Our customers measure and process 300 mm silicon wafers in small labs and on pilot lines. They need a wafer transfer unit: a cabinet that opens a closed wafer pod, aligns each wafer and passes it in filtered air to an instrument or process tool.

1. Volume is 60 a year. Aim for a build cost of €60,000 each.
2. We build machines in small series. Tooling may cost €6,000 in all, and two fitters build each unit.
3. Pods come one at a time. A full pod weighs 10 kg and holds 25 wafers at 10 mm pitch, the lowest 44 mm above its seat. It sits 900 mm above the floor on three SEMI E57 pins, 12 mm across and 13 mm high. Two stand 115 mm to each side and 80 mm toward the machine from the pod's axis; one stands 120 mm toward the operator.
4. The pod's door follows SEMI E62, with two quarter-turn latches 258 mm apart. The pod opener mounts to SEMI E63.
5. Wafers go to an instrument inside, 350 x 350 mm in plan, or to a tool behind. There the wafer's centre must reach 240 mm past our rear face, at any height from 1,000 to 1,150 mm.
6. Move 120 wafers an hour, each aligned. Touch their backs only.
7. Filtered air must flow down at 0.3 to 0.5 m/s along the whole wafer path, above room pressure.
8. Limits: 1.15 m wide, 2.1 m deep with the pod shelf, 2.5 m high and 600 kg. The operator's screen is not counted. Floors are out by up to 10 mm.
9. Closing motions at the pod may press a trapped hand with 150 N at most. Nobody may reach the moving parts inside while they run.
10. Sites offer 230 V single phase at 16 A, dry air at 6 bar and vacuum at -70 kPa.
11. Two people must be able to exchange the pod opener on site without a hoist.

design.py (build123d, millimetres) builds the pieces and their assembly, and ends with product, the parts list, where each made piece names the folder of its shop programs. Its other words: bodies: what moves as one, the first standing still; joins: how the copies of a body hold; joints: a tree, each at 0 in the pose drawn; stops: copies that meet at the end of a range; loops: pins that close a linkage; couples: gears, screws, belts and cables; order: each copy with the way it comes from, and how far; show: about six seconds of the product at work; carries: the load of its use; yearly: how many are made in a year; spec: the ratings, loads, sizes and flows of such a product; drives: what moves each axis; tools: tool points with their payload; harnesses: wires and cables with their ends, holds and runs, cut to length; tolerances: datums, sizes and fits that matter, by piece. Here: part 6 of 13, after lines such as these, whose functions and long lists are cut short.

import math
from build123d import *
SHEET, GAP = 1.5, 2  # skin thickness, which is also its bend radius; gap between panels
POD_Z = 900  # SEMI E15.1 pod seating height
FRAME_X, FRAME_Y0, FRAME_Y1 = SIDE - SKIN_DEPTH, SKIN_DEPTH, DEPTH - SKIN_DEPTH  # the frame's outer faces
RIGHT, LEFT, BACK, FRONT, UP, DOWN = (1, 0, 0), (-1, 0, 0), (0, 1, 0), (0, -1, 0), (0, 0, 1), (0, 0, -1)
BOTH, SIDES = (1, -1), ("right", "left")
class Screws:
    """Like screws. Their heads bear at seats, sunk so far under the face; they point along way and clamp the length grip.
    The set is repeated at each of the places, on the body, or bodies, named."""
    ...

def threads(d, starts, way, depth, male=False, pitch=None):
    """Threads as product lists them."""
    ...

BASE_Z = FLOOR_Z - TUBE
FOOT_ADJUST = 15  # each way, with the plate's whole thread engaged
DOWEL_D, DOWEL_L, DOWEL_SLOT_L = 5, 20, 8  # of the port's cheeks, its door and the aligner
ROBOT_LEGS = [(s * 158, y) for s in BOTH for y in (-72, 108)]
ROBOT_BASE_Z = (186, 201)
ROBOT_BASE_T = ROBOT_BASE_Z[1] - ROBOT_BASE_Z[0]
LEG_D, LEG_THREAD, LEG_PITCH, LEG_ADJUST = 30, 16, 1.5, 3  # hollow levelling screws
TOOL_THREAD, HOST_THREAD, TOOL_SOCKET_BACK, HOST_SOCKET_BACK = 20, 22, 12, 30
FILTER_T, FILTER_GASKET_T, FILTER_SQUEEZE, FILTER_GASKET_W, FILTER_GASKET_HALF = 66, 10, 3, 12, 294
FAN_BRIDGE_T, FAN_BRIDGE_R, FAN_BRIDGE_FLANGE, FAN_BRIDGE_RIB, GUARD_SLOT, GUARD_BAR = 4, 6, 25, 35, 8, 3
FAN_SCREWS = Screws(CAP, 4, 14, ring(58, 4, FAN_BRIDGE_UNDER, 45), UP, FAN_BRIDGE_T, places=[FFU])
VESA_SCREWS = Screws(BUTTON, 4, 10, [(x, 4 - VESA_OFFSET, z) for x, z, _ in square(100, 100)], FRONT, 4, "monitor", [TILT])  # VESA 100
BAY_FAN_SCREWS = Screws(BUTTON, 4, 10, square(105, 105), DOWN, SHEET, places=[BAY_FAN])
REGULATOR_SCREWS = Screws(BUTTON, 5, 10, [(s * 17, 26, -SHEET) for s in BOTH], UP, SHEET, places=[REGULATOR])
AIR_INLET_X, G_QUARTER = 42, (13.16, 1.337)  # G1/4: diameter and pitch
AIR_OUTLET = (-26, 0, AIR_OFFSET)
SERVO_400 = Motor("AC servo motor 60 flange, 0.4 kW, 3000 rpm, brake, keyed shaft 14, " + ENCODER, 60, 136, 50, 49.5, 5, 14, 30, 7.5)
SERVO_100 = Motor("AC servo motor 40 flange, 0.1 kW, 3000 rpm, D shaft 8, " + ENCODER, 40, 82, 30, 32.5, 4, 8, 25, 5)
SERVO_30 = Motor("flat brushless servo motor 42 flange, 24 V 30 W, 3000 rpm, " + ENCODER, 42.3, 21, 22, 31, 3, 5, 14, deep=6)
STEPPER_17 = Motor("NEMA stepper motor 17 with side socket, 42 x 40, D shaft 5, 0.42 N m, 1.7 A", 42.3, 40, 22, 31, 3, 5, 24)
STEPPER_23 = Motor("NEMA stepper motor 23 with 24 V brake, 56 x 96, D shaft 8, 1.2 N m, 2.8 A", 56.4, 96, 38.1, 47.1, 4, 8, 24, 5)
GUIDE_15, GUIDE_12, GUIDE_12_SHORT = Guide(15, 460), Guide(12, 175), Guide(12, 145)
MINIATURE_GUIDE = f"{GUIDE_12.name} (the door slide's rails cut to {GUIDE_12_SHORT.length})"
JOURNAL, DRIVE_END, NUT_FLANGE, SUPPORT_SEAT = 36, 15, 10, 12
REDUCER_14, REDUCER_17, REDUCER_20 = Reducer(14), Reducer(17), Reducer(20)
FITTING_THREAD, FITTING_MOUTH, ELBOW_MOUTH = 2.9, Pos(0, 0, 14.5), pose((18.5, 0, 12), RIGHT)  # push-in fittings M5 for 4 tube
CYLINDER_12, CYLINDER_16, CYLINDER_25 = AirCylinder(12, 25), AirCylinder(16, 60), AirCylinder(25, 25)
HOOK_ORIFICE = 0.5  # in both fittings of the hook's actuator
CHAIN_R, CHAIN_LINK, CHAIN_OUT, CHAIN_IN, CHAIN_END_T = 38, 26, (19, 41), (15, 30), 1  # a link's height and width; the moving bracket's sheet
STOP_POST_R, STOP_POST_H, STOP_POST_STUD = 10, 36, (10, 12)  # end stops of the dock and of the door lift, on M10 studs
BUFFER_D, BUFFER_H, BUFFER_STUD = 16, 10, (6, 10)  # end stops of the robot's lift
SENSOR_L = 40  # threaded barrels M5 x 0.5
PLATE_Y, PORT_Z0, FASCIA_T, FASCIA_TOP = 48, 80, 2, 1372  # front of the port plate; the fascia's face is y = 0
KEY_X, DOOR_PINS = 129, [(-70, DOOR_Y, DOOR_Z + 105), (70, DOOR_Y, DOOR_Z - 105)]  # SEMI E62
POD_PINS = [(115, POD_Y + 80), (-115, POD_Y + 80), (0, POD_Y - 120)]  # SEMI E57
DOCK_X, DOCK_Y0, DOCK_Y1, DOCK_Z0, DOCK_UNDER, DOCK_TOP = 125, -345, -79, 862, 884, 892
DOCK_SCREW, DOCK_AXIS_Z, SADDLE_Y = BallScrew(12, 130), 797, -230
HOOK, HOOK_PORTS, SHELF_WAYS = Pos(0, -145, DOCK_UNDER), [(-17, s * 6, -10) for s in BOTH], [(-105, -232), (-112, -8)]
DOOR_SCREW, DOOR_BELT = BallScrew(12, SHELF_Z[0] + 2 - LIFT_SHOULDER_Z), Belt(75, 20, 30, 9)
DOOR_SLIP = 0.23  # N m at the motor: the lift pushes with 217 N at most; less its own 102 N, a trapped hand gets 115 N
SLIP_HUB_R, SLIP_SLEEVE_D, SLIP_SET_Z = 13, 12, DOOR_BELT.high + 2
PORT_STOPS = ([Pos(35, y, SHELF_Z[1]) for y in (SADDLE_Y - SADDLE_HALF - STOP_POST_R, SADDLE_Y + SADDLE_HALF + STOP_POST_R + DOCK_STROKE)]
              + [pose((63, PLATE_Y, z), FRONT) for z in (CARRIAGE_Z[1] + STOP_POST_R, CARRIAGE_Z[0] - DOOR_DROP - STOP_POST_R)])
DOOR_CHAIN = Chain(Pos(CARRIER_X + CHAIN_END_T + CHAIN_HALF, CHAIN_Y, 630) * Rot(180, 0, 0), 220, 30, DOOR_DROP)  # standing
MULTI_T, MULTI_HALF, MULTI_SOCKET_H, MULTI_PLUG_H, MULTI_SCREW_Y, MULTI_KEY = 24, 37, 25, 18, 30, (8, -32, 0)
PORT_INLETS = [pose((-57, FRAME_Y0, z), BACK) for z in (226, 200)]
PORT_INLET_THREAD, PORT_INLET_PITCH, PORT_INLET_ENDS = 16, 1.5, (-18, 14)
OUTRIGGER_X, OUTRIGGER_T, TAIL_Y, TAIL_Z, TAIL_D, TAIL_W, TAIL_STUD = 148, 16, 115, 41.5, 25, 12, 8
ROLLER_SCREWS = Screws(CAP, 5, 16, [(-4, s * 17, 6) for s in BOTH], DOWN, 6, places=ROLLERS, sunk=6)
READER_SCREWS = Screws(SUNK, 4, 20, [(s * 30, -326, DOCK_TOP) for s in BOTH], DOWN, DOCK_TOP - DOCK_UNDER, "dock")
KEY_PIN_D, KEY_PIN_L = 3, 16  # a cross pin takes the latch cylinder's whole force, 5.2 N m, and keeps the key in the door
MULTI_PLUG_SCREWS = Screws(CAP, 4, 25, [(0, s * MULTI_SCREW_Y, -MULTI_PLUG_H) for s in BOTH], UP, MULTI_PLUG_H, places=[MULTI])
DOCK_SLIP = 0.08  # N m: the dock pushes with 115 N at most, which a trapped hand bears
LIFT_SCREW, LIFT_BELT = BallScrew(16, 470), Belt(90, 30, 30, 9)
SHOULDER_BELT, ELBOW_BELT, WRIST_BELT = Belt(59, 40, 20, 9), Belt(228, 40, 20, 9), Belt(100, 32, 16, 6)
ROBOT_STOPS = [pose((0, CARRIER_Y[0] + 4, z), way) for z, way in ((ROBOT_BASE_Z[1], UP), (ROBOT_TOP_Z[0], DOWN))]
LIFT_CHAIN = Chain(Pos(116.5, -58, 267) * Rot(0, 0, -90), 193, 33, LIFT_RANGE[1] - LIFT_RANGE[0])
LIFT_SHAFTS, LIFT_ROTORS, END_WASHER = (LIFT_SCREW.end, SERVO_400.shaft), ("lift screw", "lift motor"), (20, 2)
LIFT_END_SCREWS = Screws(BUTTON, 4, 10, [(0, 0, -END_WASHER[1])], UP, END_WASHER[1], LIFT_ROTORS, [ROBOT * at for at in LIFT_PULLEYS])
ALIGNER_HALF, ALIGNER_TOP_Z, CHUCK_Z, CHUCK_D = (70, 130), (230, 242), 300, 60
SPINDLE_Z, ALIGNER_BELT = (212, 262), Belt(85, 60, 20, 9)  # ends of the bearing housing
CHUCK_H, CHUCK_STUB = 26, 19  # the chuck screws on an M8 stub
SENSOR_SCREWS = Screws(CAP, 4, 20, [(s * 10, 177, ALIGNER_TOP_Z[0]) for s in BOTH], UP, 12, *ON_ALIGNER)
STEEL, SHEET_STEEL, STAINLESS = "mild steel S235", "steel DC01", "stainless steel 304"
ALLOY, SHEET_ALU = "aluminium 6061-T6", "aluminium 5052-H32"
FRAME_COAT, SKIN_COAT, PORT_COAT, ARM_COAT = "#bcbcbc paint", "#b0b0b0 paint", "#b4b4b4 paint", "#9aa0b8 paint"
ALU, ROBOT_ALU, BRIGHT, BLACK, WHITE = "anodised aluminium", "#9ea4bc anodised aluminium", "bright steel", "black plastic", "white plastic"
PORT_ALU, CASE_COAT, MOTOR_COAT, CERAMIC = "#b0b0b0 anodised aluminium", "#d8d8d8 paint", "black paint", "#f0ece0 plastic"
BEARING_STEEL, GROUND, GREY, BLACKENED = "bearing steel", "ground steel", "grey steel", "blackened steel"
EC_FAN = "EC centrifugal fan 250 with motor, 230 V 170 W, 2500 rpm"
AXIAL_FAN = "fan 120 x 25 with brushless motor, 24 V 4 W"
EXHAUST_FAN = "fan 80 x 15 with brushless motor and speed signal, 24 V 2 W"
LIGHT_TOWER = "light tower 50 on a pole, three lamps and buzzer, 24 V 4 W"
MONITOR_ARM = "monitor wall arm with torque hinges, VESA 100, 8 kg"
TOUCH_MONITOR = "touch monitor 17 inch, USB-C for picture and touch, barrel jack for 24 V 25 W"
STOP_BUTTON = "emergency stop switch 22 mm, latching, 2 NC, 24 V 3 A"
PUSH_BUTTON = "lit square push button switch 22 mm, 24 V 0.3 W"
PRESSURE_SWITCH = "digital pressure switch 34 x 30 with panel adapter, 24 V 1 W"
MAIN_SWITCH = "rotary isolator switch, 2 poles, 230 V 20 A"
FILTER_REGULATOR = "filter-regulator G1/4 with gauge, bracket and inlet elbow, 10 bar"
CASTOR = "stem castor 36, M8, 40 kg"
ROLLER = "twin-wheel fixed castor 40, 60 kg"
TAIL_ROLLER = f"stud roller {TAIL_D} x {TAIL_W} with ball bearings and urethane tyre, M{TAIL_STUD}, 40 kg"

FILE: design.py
SLIP_PULLEY = f"timing pulley HTD 3M, {DOOR_BELT.counts[1]} teeth, {DOOR_BELT.width} mm belt, on a friction slip clutch, bore 8, set to {DOOR_SLIP} N m"
ROTARY_UNION = "rotary union M5, bulkhead M14, push-in for 4 tube, 500 rpm"
ROTARY_ELBOW = "rotary union, push-in elbow M5 for 4 tube, ball bearing, -1 to 10 bar, 500 rpm"
VANE_ACTUATOR = "pneumatic rotary vane actuator 30 x 20, 90 degrees, 0.12 N m, two reed switches"


def names(*items):
    """Copies by name: "Hatch" is Hatch-1, "Foot-1..4" is four copies, and a set of screws gives its own."""
    out = []
    for item in items:
        if isinstance(item, Screws):
            out += item.names
        elif item.startswith("@"):
            out.append(item)
        else:
            piece, _, span = item.partition("-")
            first, _, last = (span or "1").partition("..")
            out += [f"{piece}-{k}" for k in range(int(first), int(last or first) + 1)]
    return out


def made(folder, material, finish, threads=None, **more):
    return {"folder": folder, "material": material, "finish": finish, **({"threads": threads} if threads else {}), **more}


def bought(name, material, finish, grams, threads=None, **more):
    return {"bought": name, "material": material, "finish": finish, "grams": grams, **({"threads": threads} if threads else {}), **more}


def stud(d, length):
    return threads(d, [(0, 0, 0)], DOWN, length, True)


def belt(b):
    return bought(b.name, "rubber", "black rubber", round(0.0066 * b.teeth * b.width, 1), flexible=True)


def pulley(b, which, shaft, set_screw=True, keyed=False):
    r = b.radii[which]
    return bought(f"hubless timing pulley HTD 3M, {b.counts[which]} teeth, {b.width} mm belt, bore {shaft}" + " with keyway" * keyed,
                  "aluminium", ALU, round(0.0085 * (r ** 2 - shaft ** 2 / 4) * b.high, 1),
                  set_screw and threads(3, [(shaft / 2, 0, b.high / 2)], RIGHT, r - shaft / 2 - 1.5))


PIECES = {
    "Base right tube": made("base_right_tube", STEEL, FRAME_COAT),
    "Base left tube": made("base_left_tube", STEEL, FRAME_COAT),
    "Base front tube": made("base_front_tube", STEEL, FRAME_COAT),
    "Base rear tube": made("base_rear_tube", STEEL, FRAME_COAT),
    "Base cross tube": made("base_cross_tube", STEEL, FRAME_COAT),
    "Cross tube": made("cross_tube", STEEL, FRAME_COAT),
    "Front post": made("front_post", STEEL, FRAME_COAT),
    "Front left post": made("front_left_post", STEEL, FRAME_COAT),
    "Rear post": made("rear_post", STEEL, FRAME_COAT),
    "Rear left post": made("rear_left_post", STEEL, FRAME_COAT),
    "Mid post": made("mid_post", STEEL, FRAME_COAT),
    "Mid left post": made("mid_left_post", STEEL, FRAME_COAT),
    "Stage right tube": made("stage_right_tube", STEEL, FRAME_COAT),
    "Stage left tube": made("stage_left_tube", STEEL, FRAME_COAT),
    "Stage cross tube": made("stage_cross_tube", STEEL, FRAME_COAT),
    "Stage rear tube": made("stage_rear_tube", STEEL, FRAME_COAT),
    "Ceiling right tube": made("ceiling_right_tube", STEEL, FRAME_COAT),
    "Ceiling left tube": made("ceiling_left_tube", STEEL, FRAME_COAT),
    "Ceiling front tube": made("ceiling_front_tube", STEEL, FRAME_COAT),
    "Ceiling rear tube": made("ceiling_rear_tube", STEEL, FRAME_COAT),
    "Top side tube": made("top_side_tube", STEEL, FRAME_COAT),
    "Top front tube": made("top_front_tube", STEEL, FRAME_COAT),
    "Top rear tube": made("top_rear_tube", STEEL, FRAME_COAT),
    "Top cross tube": made("top_cross_tube", STEEL, FRAME_COAT),
    "Jamb stay": made("jamb_stay", STEEL, FRAME_COAT),
    "Deck right rail": made("deck_right_rail", STEEL, FRAME_COAT),
    "Deck left rail": made("deck_left_rail", STEEL, FRAME_COAT),
    "Tube cap": made("tube_cap", STEEL, FRAME_COAT),
    "Jamb": made("jamb", STEEL, FRAME_COAT),
    "Port ledge": made("port_ledge", STEEL, FRAME_COAT),
    "Band tab": made("band_tab", STEEL, FRAME_COAT),
    "Foot plate": made("foot_plate", STEEL, FRAME_COAT),
    "Foot": bought("levelling foot M16 x 60, base 65, 1000 kg", STAINLESS, BRIGHT, 285,
                   threads(16, [(0, 0, 22)], UP, BASE_Z + FOOT_ADJUST - 22, True)),
    "Foot nut": {"bought": "ISO4035 M16"},
    "Floor plate": made("floor_plate", SHEET_STEEL, FRAME_COAT),
    "Robot bed": made("robot_bed", STEEL, FRAME_COAT),
    "Ceiling plate": made("ceiling_plate", STEEL, FRAME_COAT),
    "Bulkhead": made("bulkhead", SHEET_STEEL, FRAME_COAT),
    "Stage gusset": made("stage_gusset", STEEL, FRAME_COAT),
    "Cover boss": made("cover_boss", STEEL, FRAME_COAT),
    "Lifting boss": made("lifting_boss", STEEL, FRAME_COAT),
    "Interlock bracket": made("interlock_bracket", STEEL, FRAME_COAT),
    "Ceiling grommet": bought("rubber grommet for a 25 mm hole, 25 x 20, 3 mm panel", "rubber EPDM", "black rubber", 2),
    "Sheet grommet": bought("rubber grommet for a 20 mm hole, 20 x 15, 1.5 mm panel", "rubber EPDM", "black rubber", 2),
    "Pressure pickup": bought("snap-in static pressure pickup, push-in for 4 tube", "PA6", WHITE, 1.5),
    "Earth stud": bought("weld stud M6 x 12, ISO 13918 PT, steel 4.8, copper plated", "steel", "copper", 3, threads(6, [(0, 0, 2)], UP, 10, True)),
    "Earth nut": {"bought": "ISO4032 M6"},
    "Tie mount": bought("self-adhesive cable tie mount 20 x 20", "PA6", WHITE, 1),
    "Front deck": made("front_deck", STAINLESS, "#aab0cc polished stainless steel"),
    "Rear deck": made("rear_deck", STAINLESS, "#aab0cc polished stainless steel"),
    "Stage plate": made("stage_plate", ALLOY, "#aab2c8 anodised aluminium"),
    "Roof cover": made("roof_cover", SHEET_STEEL, SKIN_COAT),
    "Roof gasket": bought("self-adhesive EPDM foam tape 18 x 3, 2.3 m", "foam", "black rubber", 20),
    "Clinch nut": {"bought": "CLINCH M5"},
    "Front right cover": made("front_right_cover", SHEET_STEEL, SKIN_COAT),
    "Front left cover": made("front_left_cover", SHEET_STEEL, SKIN_COAT),
    "Rear right cover": made("rear_right_cover", SHEET_STEEL, SKIN_COAT),
    "Rear left cover": made("rear_left_cover", SHEET_STEEL, SKIN_COAT),
    "Front cover cap": made("front_cover_cap", SHEET_STEEL, SKIN_COAT),
    "Rear cover cap": made("rear_cover_cap", SHEET_STEEL, SKIN_COAT),
    "Front band": made("front_band", SHEET_STEEL, SKIN_COAT),
    "Rear band": made("rear_band", SHEET_STEEL, SKIN_COAT),
    "Band cap": made("band_cap", SHEET_STEEL, SKIN_COAT),
    "Side band": made("side_band", SHEET_STEEL, SKIN_COAT),
    "Service door": made("service_door", SHEET_STEEL, SKIN_COAT),
    "Stage door": made("stage_door", SHEET_STEEL, SKIN_COAT),
    "Utility panel": made("utility_panel", SHEET_STEEL, SKIN_COAT),
    "Left lower panel": made("left_lower_panel", SHEET_STEEL, SKIN_COAT),
    "Left front panel": made("left_front_panel", SHEET_STEEL, SKIN_COAT),
    "Left rear panel": made("left_rear_panel", SHEET_STEEL, SKIN_COAT),
    "Rear panel": made("rear_panel", SHEET_STEEL, SKIN_COAT),
    "Rear pane": made("rear_pane", "PC ESD", "clear"),
    "Electrical cover": made("electrical_cover", SHEET_STEEL, SKIN_COAT),
    "Seam gasket": bought("self-adhesive EPDM foam tape 10 x 3, 1315 long", "foam", "black rubber", 6),
    "Band gasket": bought("self-adhesive EPDM foam tape 10 x 3, 1090 long", "foam", "black rubber", 5),
    "Band plug": bought("self-adhesive closed-cell EPDM foam strip 60 x 40, 297 long", "foam", "black rubber", 90),
    "Well seal": bought("self-adhesive closed-cell EPDM foam strip 20 x 15, 675 long", "foam", "black rubber", 22),
    "Top seal": bought("self-adhesive EPDM foam strip 15 x 10, 440 long", "foam", "black rubber", 8),
    "Front window ring": made("front_window_ring", STEEL, SKIN_COAT),
    "Stage window ring": made("stage_window_ring", STEEL, SKIN_COAT),
    "Front window sill": made("front_window_sill", SHEET_STEEL, "#f0f0f0 paint"),
    "Stage window sill": made("stage_window_sill", SHEET_STEEL, "#f0f0f0 paint"),
    "Window jamb": made("window_jamb", SHEET_STEEL, SKIN_COAT),
    "Drilled jamb": made("drilled_jamb", SHEET_STEEL, SKIN_COAT),
    "Front pane": made("front_pane", "PC ESD", "clear"),
    "Stage pane": made("stage_pane", "PC ESD", "clear"),
    "Hatch": made("hatch", SHEET_STEEL, SKIN_COAT),
    "Hatch ledge": made("hatch_ledge", SHEET_STEEL, SKIN_COAT),
    "Hatch magnet": bought("pot magnet 16 x 15.5, M4, 18 N", "steel", BRIGHT, 22, threads(4, [(0, 0, 0)], UP, 8)),
    "Hinge arm": made("hinge_arm", STAINLESS, BRIGHT),
    "Hinge eye": made("hinge_eye", STEEL, SKIN_COAT),
    "Hatch hinge": made("hatch_hinge", STEEL, SKIN_COAT),
    "Guide screw": bought("shoulder screw 6 x 5, M5", STAINLESS, BRIGHT, 5, threads(5, [(0, 0, 0)], DOWN, 8, True)),
    "Door catch": bought("magnetic push latch, flanged, 58 long, 40 N", "PA6", BLACK, 30),
    "Door interlock": bought("tongue interlock switch with guard locking 1000 N, 2 positive-opening NC, 24 V 2 A, "
                             "power to lock, spring to release, solenoid 24 V 4 W", "PA6", "red plastic", 220),
    "Interlock tongue": bought("weld-on actuator tongue for an interlock switch", STAINLESS, BRIGHT, 14),
    "Band pull": bought("snap-in pocket pull 90 x 36", "ABS", "#b4b4b4 plastic", 18),
    "Pressure display": bought("differential pressure indicator 0 to 50 Pa, 24 V 1 W, panel 90 x 36", "ABS", "#0b5558 plastic", 110),
    "Filter case wall": made("filter_case_wall", SHEET_ALU, CASE_COAT),
    "Filter cable wall": made("filter_cable_wall", SHEET_ALU, CASE_COAT),
    "Main filter": bought(f"ULPA filter U15, 596 x 596 x {FILTER_T}", "aluminium", "white plastic", 3600),
    "Filter gasket": bought(f"self-adhesive one-piece gasket of soft closed-cell EPDM foam {FILTER_GASKET_W} x {FILTER_GASKET_T}, "
                            f"{2 * FILTER_GASKET_HALF} square", "foam", "black rubber", 35),
    "Filter clamp": made("filter_clamp", SHEET_ALU, CASE_COAT),
    "Fan bridge": made("fan_bridge", SHEET_ALU, CASE_COAT),
    "Fan ledge": made("fan_ledge", SHEET_ALU, CASE_COAT),
    "Fan deck": made("fan_deck", SHEET_ALU, CASE_COAT),
    "Inlet cone": made("inlet_cone", "aluminium 3003-H14", CASE_COAT),
    "Fan motor": bought(EC_FAN, "aluminium", BLACK, 1300, threads(4, FAN_SCREWS.along(FAN_BRIDGE_T), UP, 11)),
    "Impeller": bought(EC_FAN, "PA6-GF30", BLACK, 800),
    "Prefilter": bought("prefilter panel G4, 596 x 596 x 17", "PP", "#dcdcdc plastic", 450),
    "Tower bracket": made("tower_bracket", STEEL, FRAME_COAT),
    "Tower pole": bought(LIGHT_TOWER, "aluminium", "#c8c8c8 plastic", 260, threads(20, [(0, 0, 0)], DOWN, 14, True, 1.5)),
    "Tower buzzer": bought(LIGHT_TOWER, "PC", "#8c8c8c plastic", 60),
    "Tower green lamp": bought(LIGHT_TOWER, "PC", "#10b020 plastic", 50),
    "Tower amber lamp": bought(LIGHT_TOWER, "PC", "#d8c810 plastic", 50),
    "Tower red lamp": bought(LIGHT_TOWER, "PC", "#c01010 plastic", 50),
    "Tower cap": bought(LIGHT_TOWER, "PC", "#d0d0d0 plastic", 8),
    "Arm wall plate": bought(MONITOR_ARM, "aluminium", ARM_COAT, 300),
    "Swing arm": bought(MONITOR_ARM, "aluminium", ARM_COAT, 650),
    "Arm swivel": bought(MONITOR_ARM, "aluminium", ARM_COAT, 220),
    "Arm tilt plate": bought(MONITOR_ARM, "aluminium", ARM_COAT, 230),
    "Monitor": bought(TOUCH_MONITOR, "aluminium", "#1e1e1e paint", 3700, threads(4, VESA_SCREWS.along(4), FRONT, 8)),
    "Monitor screen": bought(TOUCH_MONITOR, "glass", "#565656 plastic", 500),
    "Stop guard": bought("guard ring for a 22 mm stop button, 76 x 36, SEMI S2", "PA6", "#d0c010 plastic", 35),
    "Stop switch": bought(STOP_BUTTON, "PA6", BLACK, 50, threads(22, [(0, 0, 0)], DOWN, 12, True, 1)),
    "Stop mushroom": bought(STOP_BUTTON, "PA6", "#d01018 plastic", 12),
    "Button switch": bought(PUSH_BUTTON, "PA6", BLACK, 22, threads(22, [(0, 0, 0)], DOWN, 12, True, 1)),
    "Button nut": bought("panel nut M22 x 1", "PA6", BLACK, 3, threads(22, [(0, 0, 0)], UP, 5, pitch=1)),
    "Off button": bought(PUSH_BUTTON, "PC", "#581414 plastic", 2),
    "On button": bought(PUSH_BUTTON, "PC", "#0e3818 plastic", 2),
    "Reset button": bought(PUSH_BUTTON, "PC", "#606060 plastic", 2),
    "Utility tray": made("utility_tray", SHEET_STEEL, SKIN_COAT),
    "Bay fan": bought(AXIAL_FAN, "PBT-GF30", BLACK, 130, threads(4, BAY_FAN_SCREWS.seats, UP, 12)),
    "Bay fan rotor": bought(AXIAL_FAN, "PBT-GF30", BLACK, 50),
    "Pressure switch": bought(PRESSURE_SWITCH, "PBT-GF30", BLACK, 45),
    "Isolator": bought(MAIN_SWITCH, "PA6", "#c4c4c4 plastic", 120, threads(22, [(0, 0, 0)], DOWN, 12, True, 1)),
    "Isolator handle": bought(MAIN_SWITCH, "PA6", "#d04850 plastic", 15),
    "Power inlet": bought("circular power connector with plug, 3 poles, 250 V 16 A, M32", "aluminium", ARM_COAT, 140,
                          threads(32, [(0, 0, 0)], DOWN, 14, True, 1.5)),
    "Inlet nut": bought("panel nut M32 x 1.5", "brass", BRIGHT, 16, threads(32, [(0, 0, 0)], UP, 5, pitch=1.5)),
    "Bulkhead elbow": bought("bulkhead union M20 with push-in elbow for 8 tube", "brass", "nickel", 75,
                             threads(20, [(0, 0, 0)], DOWN, 14, True, 1.5)),
    "Panel nut": bought("panel nut M20 x 1.5", "brass", BRIGHT, 12, threads(20, [(0, 0, 0)], UP, 6, pitch=1.5)),
    "Tool socket": bought("panel connector M23 with bridging cap, 12 poles, M20 x 1.5, 24 V 7 A", "brass", "nickel", 105,
                          threads(TOOL_THREAD, [(0, 0, 0)], DOWN, TOOL_SOCKET_BACK, True, 1.5)),
    "Host socket": bought("RJ45 panel coupler Cat6 for a 22 mm hole", "PA6", BLACK, 20, threads(HOST_THREAD, [(0, 0, 0)], DOWN, 12, True, 1)),
    "Air link": bought("stem adaptor G1/4, stem 8, 10 bar", "brass", "nickel", 14, threads(G_QUARTER[0], [(0, 0, 0)], DOWN, 7, True, G_QUARTER[1])),
    "Air tee": bought("plug-in tee, stem 8, push-in for 8 and 4 tube, 10 bar", "PBT-GF30", BLACK, 9),
    "Regulator": bought(FILTER_REGULATOR, "aluminium", "#3c4048 paint", 330,
                        threads(5, REGULATOR_SCREWS.along(SHEET), UP, 8) + threads(G_QUARTER[0], [AIR_OUTLET], RIGHT, 10, pitch=G_QUARTER[1])),
    "Regulator knob": bought(FILTER_REGULATOR, "acetal (POM)", "#a0a4bc plastic", 20),
    "Regulator bowl": bought(FILTER_REGULATOR, "PC", "#5c8cb4 plastic", 70),
    "Electrical plate": made("electrical_plate", "galvanised steel DX51D", "zinc steel"),
    "DIN rail": bought("top-hat rail 35 x 7.5, 525 long", "steel", "zinc steel", 170),
    "Wiring duct": bought("slotted wiring duct 30 x 60, 525 long", "PVC", "grey plastic", 190),
    "Duct cover": bought("cover for a wiring duct 30 wide, 525 long", "PVC", "grey plastic", 50),
    "Breaker": bought("miniature circuit breaker, 2 poles, C6, 230 V", "PA6", WHITE, 240),
    "Mains filter": bought("mains filter 230 V 16 A for a top-hat rail", "steel", BRIGHT, 350),
    "Contactor": bought("contactor, 3 poles, 9 A, coil 24 V DC 4 W, mirror contact", "PA6", "grey plastic", 330),
    "Safety relay": bought("configurable safety relay, two two-channel inputs, enable input, one off-delayed and two volt-free contacts, 24 V 3 W",
                           "PA6", "yellow plastic", 280),
    "Power supply": bought("power supply 230 V to 24 V 20 A for a top-hat rail", "aluminium", ALU, 1300),
    "Motion controller": bought("motion controller, 8 axes, 40 inputs and outputs, 24 V 12 W", "PC", "#404448 plastic", 520),
    "Stepper driver": bought("stepper driver 24 V 2 A for a top-hat rail", "PC", BLACK, 150),
    "Terminal row": bought("row of bridged mains and earth terminals 2.5 mm2 with end stops", "PA6", "grey plastic", 220),
    "Fuse row": bought("row of 24 V terminals with fuses, 1 to 8 A, and bridged returns", "PA6", "#404448 plastic", 340),
    "Computer": bought("fanless box computer 24 V 40 W, 200 x 120 x 60", "aluminium", "#303438 paint", 1600),
    "Drive bracket": made("drive_bracket", SHEET_STEEL, "#14a828 paint"),
    "Lift servo drive": bought("servo drive 0.4 kW, 230 V, 2.8 A, safe torque off, 40 x 168 x 170", "PC", "#404448 plastic", 1000),
    "Arm servo drive": bought("servo drive 0.1 kW, 230 V, 0.9 A, safe torque off, 40 x 168 x 135", "PC", "#404448 plastic", 800),
    "Wrist servo drive": bought("servo drive 24 V, 3 A, safe torque off, 40 x 168 x 135", "PC", "#404448 plastic", 600),
    "Valve manifold": bought("valve manifold, four 5/2 double-solenoid air valves, three normally open 3/2 vacuum valves with sensors, "
                             "24 V 0.4 W each", "aluminium", ALU, 900),
    "Dump valve": bought("3/2 soft-start dump valve, normally closed, with silencer, stem 8, push-in for 8 tube, 24 V 2 W", "aluminium", ALU, 150),
    "Port plate": made("port_plate", ALLOY, PORT_ALU, threads(STOP_POST_STUD[0], [at.position for at in PORT_STOPS[2:]], BACK, 12)
                       + threads(PORT_INLET_THREAD, [at.position for at in PORT_INLETS], FRONT, FRAME_Y0 - PLATE_Y, pitch=PORT_INLET_PITCH)),
    "Dowel": {"bought": f"ISO2338 {DOWEL_D}x{DOWEL_L}"},
    "Right upright": made("right_upright", ALLOY, PORT_ALU),
    "Left upright": made("left_upright", ALLOY, PORT_ALU),
    "Port header": made("port_header", ALLOY, "#d4d4d4 anodised aluminium"),
    "Lamp board": made("lamp_board", "FR4", "green plastic"),
    "Port board": made("port_board", "FR4", "green plastic"),
    "Board spacer": bought("spacer sleeve 6 x 3.2 x 10", "PA6", WHITE, 0.3),
    "Fascia": made("fascia", SHEET_ALU, PORT_COAT),
    "Seal frame": made("seal_frame", ALLOY, PORT_ALU),
    "Port sill": made("port_sill", ALLOY, PORT_ALU),
    "Right cheek": made("right_cheek", ALLOY, ALU),
    "Left cheek": made("left_cheek", ALLOY, ALU),
    "Port base": made("port_base", ALLOY, ALU),
    "Right cover block": made("right_cover_block", ALLOY, ALU),
    "Left cover block": made("left_cover_block", ALLOY, ALU),
    "Right pedestal cover": made("right_pedestal_cover", SHEET_STEEL, PORT_COAT),
    "Left pedestal cover": made("left_pedestal_cover", SHEET_STEEL, PORT_COAT),
    "Pedestal front": made("pedestal_front", SHEET_STEEL, PORT_COAT),
    "Service cap": bought("snap-in blanking cap 40 x 44", "PA6", "#b0b0b0 plastic", 6),
    "Castor": bought(CASTOR, "steel", BRIGHT, 55, threads(8, [(0, 0, 0)], UP, 11, True)),
    "Castor wheel": bought(CASTOR, "PA6", "#c8c8c8 plastic", 18),
    "Roller wheel": bought(ROLLER, "PA6", "#b8b8b8 plastic", 60),
    "Roller block": bought(ROLLER, "aluminium", ALU, 95, threads(5, ROLLER_SCREWS.along(6), DOWN, 11)),
    "Outrigger": made("outrigger", ALLOY, ALU),
    "Tail roller stud": bought(TAIL_ROLLER, "steel", BRIGHT, 14, threads(TAIL_STUD, [(0, 0, 0)], LEFT, 12, True)),
    "Tail roller": bought(TAIL_ROLLER, "steel", "#b8b8b8 plastic", 22),
    "Shelf plate": made("shelf_plate", ALLOY, ALU, threads(STOP_POST_STUD[0], [at.position for at in PORT_STOPS[:2]], DOWN, 12)),
    "Shelf pillar": made("shelf_pillar", ALLOY, ALU),
    "Shelf cover": made("shelf_cover", "ABS", "#bcbcbc plastic"),
    "Tag window": bought("snap-in antenna window 138 x 46", "PC", "#c4c4c4 plastic", 25),
    "Load key": bought("flat touch switch 26 x 22, snap-in, 24 V 0.2 W", "PC", "#d0d0d0 plastic", 10),
    "Port handle": bought("snap-in pocket pull 112 x 48", "ABS", "#c8c8c8 plastic", 40),
    "Dock rail": bought(MINIATURE_GUIDE, BEARING_STEEL, GROUND, 114),
    "Rail block": bought(MINIATURE_GUIDE, BEARING_STEEL, GROUND, 34, GUIDE_12.threads),
    "Dock screw": bought(DOCK_SCREW.name, BEARING_STEEL, BRIGHT, 135, DOCK_SCREW.threads),
    "Dock nut": bought(DOCK_SCREW.name, BEARING_STEEL, GREY, 137),
    "Port screw support": bought(DOCK_SCREW.support_name, "steel", BLACKENED, 118),
    "Port support rings": bought(DOCK_SCREW.support_name, BEARING_STEEL, BRIGHT, 23, DOCK_SCREW.lock_threads),
    "Stepper motor": bought(STEPPER_17.name, "steel", MOTOR_COAT, 274, STEPPER_17.threads),
    "Stepper motor shaft": bought(STEPPER_17.name, "steel", BRIGHT, 6),
    "Dock coupling": bought(f"friction slip clutch 26 x 28 with clamp hubs, bores 5 and 8, set to {DOCK_SLIP} N m", "aluminium", ALU, 35),
    "Dock motor mount": made("dock_motor_mount", ALLOY, ALU),
    "Dock saddle": made("dock_saddle", ALLOY, ALU),
    "Dock riser": made("dock_riser", ALLOY, ALU),
    "Dock plate": made("dock_plate", ALLOY, "#c4c4c4 anodised aluminium", threads(8, [(x, y, DOCK_TOP) for x, y in POD_PINS], DOWN, 8)),
    "Pod pin": made("pod_pin", "stainless steel 303", BRIGHT, threads(8, [(0, 0, DOCK_TOP - POD_Z)], DOWN, 8, True)),
    "Seat switch": bought("plunger switch M8, 24 V 20 mA", STAINLESS, GREY, 8, threads(8, [(0, 0, 0)], DOWN, 14, True)),
    "Info pad switch": bought("plunger switch M5, 24 V 20 mA", STAINLESS, BLACKENED, 3, threads(5, [(0, 0, 0)], DOWN, 14, True)),
    "Tag reader": bought("pod tag reader, 134 kHz, 24 V 2 W", "ABS", "#a8a8a8 plastic", 110, threads(4, READER_SCREWS.along(8), DOWN, 14)),
    "Hook actuator": bought(VANE_ACTUATOR, "aluminium", ALU, 36,
                            threads(3, [(s * 11.5, 0, 0) for s in BOTH], DOWN, 9) + threads(5, HOOK_PORTS, RIGHT, 4)),
    "Hook actuator shaft": bought(VANE_ACTUATOR, "steel", BRIGHT, 6),
    "Hook": made("hook", "stainless steel 303", "#505050 steel"),
    "Door screw": bought(DOOR_SCREW.name, BEARING_STEEL, BRIGHT, 460, DOOR_SCREW.threads),
    "Door nut": bought(DOOR_SCREW.name, BEARING_STEEL, GREY, 137),
    "Door bearing": {"bought": "BEARING 608"},
    "Door bearing inner": {"bought": "BEARING 608"},
    "Door motor": bought(STEPPER_23.name, "steel", MOTOR_COAT, 1065),
    "Door motor shaft": bought(STEPPER_23.name, "steel", BRIGHT, 15),
    "Small pulley": pulley(DOOR_BELT, 0, 8),
    "Door motor pulley": bought(SLIP_PULLEY, "aluminium", ALU, 55,
                                threads(3, [(STEPPER_23.shaft / 2, 0, SLIP_SET_Z)], RIGHT, SLIP_HUB_R - STEPPER_23.shaft / 2)),
    "Door belt": belt(DOOR_BELT),
    "Lift bracket": made("lift_bracket", ALLOY, ALU),
    "Door carriage": made("door_carriage", ALLOY, ALU),
    "Tongue": made("tongue", ALLOY, ALU),
    "Slide table": made("slide_table", ALLOY, ALU),
    "Slide rail": bought(MINIATURE_GUIDE, BEARING_STEEL, GROUND, 94),
    "Slide cylinder": bought(CYLINDER_16.name, "aluminium", ALU, 160, CYLINDER_16.port_threads),
    "Slide piston": bought(CYLINDER_16.name, STAINLESS, BRIGHT, 36, CYLINDER_16.threads),
    "Slider": made("slider", ALLOY, ALU),
    "Slide lug": made("slide_lug", ALLOY, ALU),
    "Door arm": made("door_arm", ALLOY, ALU),
    "Port door": made("port_door", ALLOY, PORT_ALU, threads(6, [(x, y + 4, z) for x, y, z in DOOR_PINS], BACK, 6)),
    "Door cover": made("door_cover", SHEET_ALU, ALU),
    "Door pin": made("door_pin", "stainless steel 303", BRIGHT, threads(6, [(0, 0, -4)], DOWN, 6, True)),
    "Suction pad": bought("flat vacuum cup 38, conductive silicone, for a stem of 9", "silicone", "#707070 rubber", 3),
    "Door bush": bought("flanged plastic bush 8 x 10 x 10", "acetal (POM)", WHITE, 1),
    "Latch key": made("latch_key", "stainless steel 17-4PH", "#484848 steel"),
    "Crank": made("crank", "stainless steel 303", BRIGHT),
    "Key pin": {"bought": f"ISO2338 {KEY_PIN_D}x{KEY_PIN_L}"},
    "Latch yoke": made("latch_yoke", "acetal (POM)", WHITE),
    "Mapper yoke": made("mapper_yoke", "acetal (POM)", WHITE),
    "Latch cylinder": bought(CYLINDER_25.name, "aluminium", ALU, 90, CYLINDER_25.port_threads),
    "Latch piston": bought(CYLINDER_25.name, STAINLESS, BRIGHT, 45, CYLINDER_25.threads),
    "Mapper cylinder": bought(CYLINDER_12.name, "aluminium", ALU, 65, CYLINDER_12.port_threads),
    "Mapper piston": bought(CYLINDER_12.name, STAINLESS, BRIGHT, 13, CYLINDER_12.threads),
    "Mapper shaft": made("mapper_shaft", "stainless steel 303", BRIGHT),
    "Mapper finger": made("mapper_finger", ALLOY, "black anodised aluminium"),
    "Cranked finger": made("cranked_finger", ALLOY, "black anodised aluminium"),
    "Beam head": bought("through-beam sensor head 3 x 8 with leads, 5 V 20 mA", STAINLESS, BRIGHT, 0.3),
    "Beam amplifier": bought("amplifier for a through-beam sensor, 24 V 40 mA", "PC", "black plastic", 25),
    "Protrusion sensor": bought("retro-reflective photoelectric sensor, 24 V 30 mA", "PC", "black plastic", 12),
    "Protrusion reflector": bought("prism reflector in a case", "PC", "black plastic", 7),
    "Docked sensor": bought("diffuse photoelectric sensor M5 x 40 with a rim, 24 V 15 mA", STAINLESS, BRIGHT, 5,
                           threads(5, [(0, 0, 0)], DOWN, SENSOR_L, True, 0.5)),
    "Air elbow": bought("push-in elbow M5, 4 mm tube, 10 bar", "brass", "nickel", 5, threads(5, [(0, 0, 0)], DOWN, FITTING_THREAD, True)),
    "Air fitting": bought(f"push-in fitting M5 with a {HOOK_ORIFICE} mm throttle orifice, 4 mm tube, 10 bar", "brass", "nickel", 4,
                          threads(5, [(0, 0, 0)], DOWN, FITTING_THREAD, True)),
    "Speed controller": bought("meter-out speed controller, push-in elbow M5, 4 mm tube, 10 bar", "brass", "nickel", 7,
                               threads(5, [(0, 0, 0)], DOWN, FITTING_THREAD, True)),
    "Door chain": bought(DOOR_CHAIN.name, "PA6-GF30", "black plastic", 110),
    "Chain end": bought(f"steel end bracket for a drag chain {CHAIN_IN[0]} x {CHAIN_IN[1]}, with its link pins", STAINLESS, BRIGHT, 14),
    "Hose socket": bought("pneumatic multi-coupling, socket, ten push-in ways for 4 mm tube, -1 to 10 bar", "PBT-GF30", "grey plastic", 65,
                          threads(4, MULTI_PLUG_SCREWS.along(MULTI_PLUG_H), UP, 9)),
    "Hose plug": bought("pneumatic multi-coupling, keyed plug, ten push-in ways for 4 mm tube, -1 to 10 bar", "PBT-GF30", "grey plastic", 50),
    **{f"Port {use} socket": bought(f"panel connector M12, {poles}, M16 x 1.5, 24 V 4 A", "brass", "nickel", 25,
                                    threads(PORT_INLET_THREAD, [(0, 0, 0)], DOWN, -PORT_INLET_ENDS[0], True, PORT_INLET_PITCH))
       for use, poles in (("supply", "4 poles, A-coded"), ("bus", "5 poles, B-coded"))},
    "Chain carrier": made("chain_carrier", ALLOY, ALU),
    "Chain anchor": made("chain_anchor", STAINLESS, BRIGHT),
    "Cable bush": bought("slit cable bush 18 x 8, bore 12", "rubber EPDM", "black rubber", 2),

    "Robot leg": made("robot_leg", STAINLESS, BRIGHT, threads(LEG_THREAD, [(0, 0, ROBOT_BASE_Z[0])], UP, ROBOT_BASE_T - LEG_ADJUST, True, LEG_PITCH)),
    "Heavy washer": bought("heavy washer 8.4 x 23 x 4, DIN 6340", STAINLESS, BRIGHT, 11),
    "Robot fan": bought(EXHAUST_FAN, "PBT-GF30", BLACK, 45),
    "Robot fan rotor": bought(EXHAUST_FAN, "PBT-GF30", BLACK, 15),
    "Robot base": made("robot_base", ALLOY, ALU,
                       threads(LEG_THREAD, [(*spot, ROBOT_BASE_Z[0]) for spot in ROBOT_LEGS], UP, ROBOT_BASE_T, pitch=LEG_PITCH)
                       + threads(BUFFER_STUD[0], [ROBOT_STOPS[0].position], DOWN, ROBOT_BASE_T)),
    "Robot top": made("robot_top", ALLOY, "#5a5e6c anodised aluminium", threads(BUFFER_STUD[0], [ROBOT_STOPS[1].position], UP, 12)),
    "Robot pillar": made("robot_pillar", ALLOY, ALU),
    "Robot cover": made("robot_cover", SHEET_ALU, "#5a5e6c paint"),
    "Robot spine": made("robot_spine", ALLOY, ALU),
    "Home sensor": bought("inductive proximity switch M5 x 40, all metals, 24 V 10 mA", STAINLESS, BRIGHT, 5,
                          threads(5, [(0, 0, 0)], DOWN, SENSOR_L, True, 0.5)),
    "Motor nut M4": {"bought": "ISO4032 M4"},
    "Motor nut M5": {"bought": "ISO4032 M5"},
    "Sensor nut": {"bought": "ISO4035 M5x0.5"},
    "Stop post": made("stop_post", "stainless steel 303", BRIGHT, stud(*STOP_POST_STUD)),
    "Lift buffer": bought(f"stop buffer {BUFFER_D} x {BUFFER_H}, urethane on a steel stud M{BUFFER_STUD[0]}, 5 kN", "steel", "black rubber", 9,
                          stud(*BUFFER_STUD)),
    "Lift rail": bought(GUIDE_15.name, BEARING_STEEL, GROUND, 667),
    "Lift block": bought(GUIDE_15.name, BEARING_STEEL, GROUND, 180, GUIDE_15.threads),
    "Lift screw": bought(LIFT_SCREW.name, BEARING_STEEL, BRIGHT, 725,
                         LIFT_SCREW.threads + threads(LIFT_END_SCREWS.d, [(0, 0, -JOURNAL - DRIVE_END)], UP, LIFT_END_SCREWS.length)),
    "Lift nut": bought(LIFT_SCREW.name, BEARING_STEEL, GREY, 241),
    "Lift screw support": bought(LIFT_SCREW.support_name, "steel", BLACKENED, 130),
    "Lift support rings": bought(LIFT_SCREW.support_name, BEARING_STEEL, BRIGHT, 25, LIFT_SCREW.lock_threads),
    "Lift bearing": {"bought": "BEARING 6000"},
    "Lift bearing inner": {"bought": "BEARING 6000"},
    "Lift motor": bought(SERVO_400.name, "aluminium", MOTOR_COAT, 1507),
    "Lift motor shaft": bought(SERVO_400.name, "steel", BRIGHT, 53,
                               threads(LIFT_END_SCREWS.d, [(0, 0, SERVO_400.reach)], DOWN, LIFT_END_SCREWS.length)),
    "Lift screw pulley": pulley(LIFT_BELT, 0, LIFT_SHAFTS[0], keyed=True),
    "Lift motor pulley": pulley(LIFT_BELT, 1, LIFT_SHAFTS[1], keyed=True),
    "Lift screw key": bought("parallel key DIN 6885 A 3 x 3 x 10", "steel C45", BRIGHT, 0.7),
    "End washer": bought("shaft end washer 4.3 x 20 x 2", STAINLESS, BRIGHT, 5),
    "Lift belt": belt(LIFT_BELT),
    "Lift carrier": made("lift_carrier", ALLOY, ALU),
    "Column foot": made("column_foot", ALLOY, ALU),
    "Column rib": made("column_rib", ALLOY, ALU),
    "Column": made("column", ALLOY, ROBOT_ALU),
    "Column head": made("column_head", ALLOY, ROBOT_ALU),
    "Shoulder motor plate": made("shoulder_motor_plate", ALLOY, ALU),
    "Shoulder reducer": bought(REDUCER_20.name, "alloy steel", GREY, 938),
    "Shoulder output": bought(REDUCER_20.name, BEARING_STEEL, BRIGHT, 276, REDUCER_20.out_threads),
    "Shoulder input": bought(REDUCER_20.name, "alloy steel", BRIGHT, 120, REDUCER_20.in_threads),
    "Arm motor": bought(SERVO_100.name, "aluminium", MOTOR_COAT, 466),
    "Arm motor shaft": bought(SERVO_100.name, "steel", BRIGHT, 15),
    "Shoulder pulley": pulley(SHOULDER_BELT, 0, 20, False),
    "Shoulder belt": belt(SHOULDER_BELT),
    "Shoulder drum": made("shoulder_drum", ALLOY, ROBOT_ALU),
    "Upper arm": made("upper_arm", ALLOY, ROBOT_ALU),
    "Upper arm lid": made("upper_arm_lid", ALLOY, "#b0b6d0 anodised aluminium"),
    "Forearm lid": made("forearm_lid", ALLOY, "#b0b6d0 anodised aluminium"),
    "Elbow seat": made("elbow_seat", ALLOY, ROBOT_ALU),
    "Wrist seat": made("wrist_seat", ALLOY, ROBOT_ALU),
    "Elbow skirt": made("elbow_skirt", ALLOY, ROBOT_ALU),
    "Elbow reducer": bought(REDUCER_17.name, "alloy steel", GREY, 680),
    "Elbow output": bought(REDUCER_17.name, BEARING_STEEL, BRIGHT, 200, REDUCER_17.out_threads),
    "Elbow input": bought(REDUCER_17.name, "alloy steel", BRIGHT, 120, REDUCER_17.in_threads),
    "Elbow pulley": pulley(ELBOW_BELT, 0, 18, False),
    "Elbow belt": belt(ELBOW_BELT),
    "Forearm": made("forearm", ALLOY, ROBOT_ALU),
    "Wrist motor plate": made("wrist_motor_plate", STAINLESS, BRIGHT),
    "Wrist reducer": bought(REDUCER_14.name, "alloy steel", GREY, 483),
    "Wrist output": bought(REDUCER_14.name, BEARING_STEEL, BRIGHT, 142, REDUCER_14.out_threads),
    "Wrist input": bought(REDUCER_14.name, "alloy steel", BRIGHT, 74, REDUCER_14.in_threads),
    "Wrist motor": bought(SERVO_30.name, "aluminium", MOTOR_COAT, 136, SERVO_30.threads),
    "Wrist motor shaft": bought(SERVO_30.name, "steel", BRIGHT, 4),
    "Wrist pulley": pulley(WRIST_BELT, 0, 14, False),
    "Wrist motor pulley": pulley(WRIST_BELT, 1, 5),
    "Wrist belt": belt(WRIST_BELT),
    "Hand": made("hand", ALLOY, ROBOT_ALU),
    "Blade": made("blade", "ceramic Al2O3", CERAMIC),
    "Blade skin": made("blade_skin", "ceramic Al2O3", CERAMIC),
    "Blade clamp": made("blade_clamp", STAINLESS, BRIGHT),
    "Blade seal": {"bought": "ORING 6x1.5"},
    "Lift chain": bought(LIFT_CHAIN.name, "PA6-GF30", "black plastic", 100),
    "Chain post": made("chain_post", STAINLESS, BRIGHT),
    "Chain arm": made("chain_arm", STAINLESS, BRIGHT),
    "Cable pan": made("cable_pan", ALLOY, ROBOT_ALU),
    "Shoulder guard tube": made("shoulder_guard_tube", ALLOY, ALU),
    "Elbow guard tube": made("elbow_guard_tube", ALLOY, ALU),
    "Stop pin": {"bought": "ISO2338 5x10"},
    "Vacuum shaft": made("vacuum_shaft", "stainless steel 303", BRIGHT),
    "Vacuum shaft nut": {"bought": "ISO4035 M10"},
    "Wrist union": bought(ROTARY_ELBOW, "PBT", WHITE, 3),
    "Wrist union stem": bought(ROTARY_ELBOW, "brass", "nickel", 3.5, threads(5, [(0, 0, 0)], UP, FITTING_THREAD, True)),
    "Wafer": bought("silicon wafer 300, SEMI M1", "silicon", "#70788c chrome", 127, prop=True),
    "Aligner base": made("aligner_base", ALLOY, ALU),
    "Aligner pillar": made("aligner_pillar", ALLOY, ALU),
    "Motor pillar": made("motor_pillar", ALLOY, ALU),
    "Aligner cover": made("aligner_cover", SHEET_ALU, PORT_COAT),
    "Aligner top": made("aligner_top", ALLOY, ALU),
    "Spindle housing": made("spindle_housing", ALLOY, ALU),
    "Spindle bearing": {"bought": "BEARING 6001"},
    "Spindle bearing inner": {"bought": "BEARING 6001"},
    "Spindle spacer": bought("spacer ring 12 x 16 x 3", STAINLESS, BRIGHT, 2),
    "Spindle": made("spindle", "stainless steel 303", BRIGHT, threads(8, [(0, 0, CHUCK_Z - CHUCK_H)], UP, CHUCK_STUB, True)),
    "Chuck": made("chuck", "PEEK ESD", BLACK, threads(8, [(0, 0, -CHUCK_H)], UP, CHUCK_STUB + 2)),
    "Spindle pulley": pulley(ALIGNER_BELT, 0, 12),
    "Aligner motor pulley": pulley(ALIGNER_BELT, 1, 5),
    "Aligner belt": belt(ALIGNER_BELT),
    "Aligner motor plate": made("aligner_motor_plate", ALLOY, ALU),
    "Rotary union": bought(ROTARY_UNION, "brass", "nickel", 28, threads(14, [(0, 0, -1)], DOWN, 10, True, 1)),
    "Rotary union stem": bought(ROTARY_UNION, STAINLESS, BRIGHT, 6, threads(5, [(0, 0, 0)], UP, 6, True)),
    "Edge sensor": bought("laser line sensor in a fork, 28 wide beam, 24 V 2 W", "aluminium", "black anodised aluminium", 260,
                          threads(4, SENSOR_SCREWS.along(12), UP, 10)),
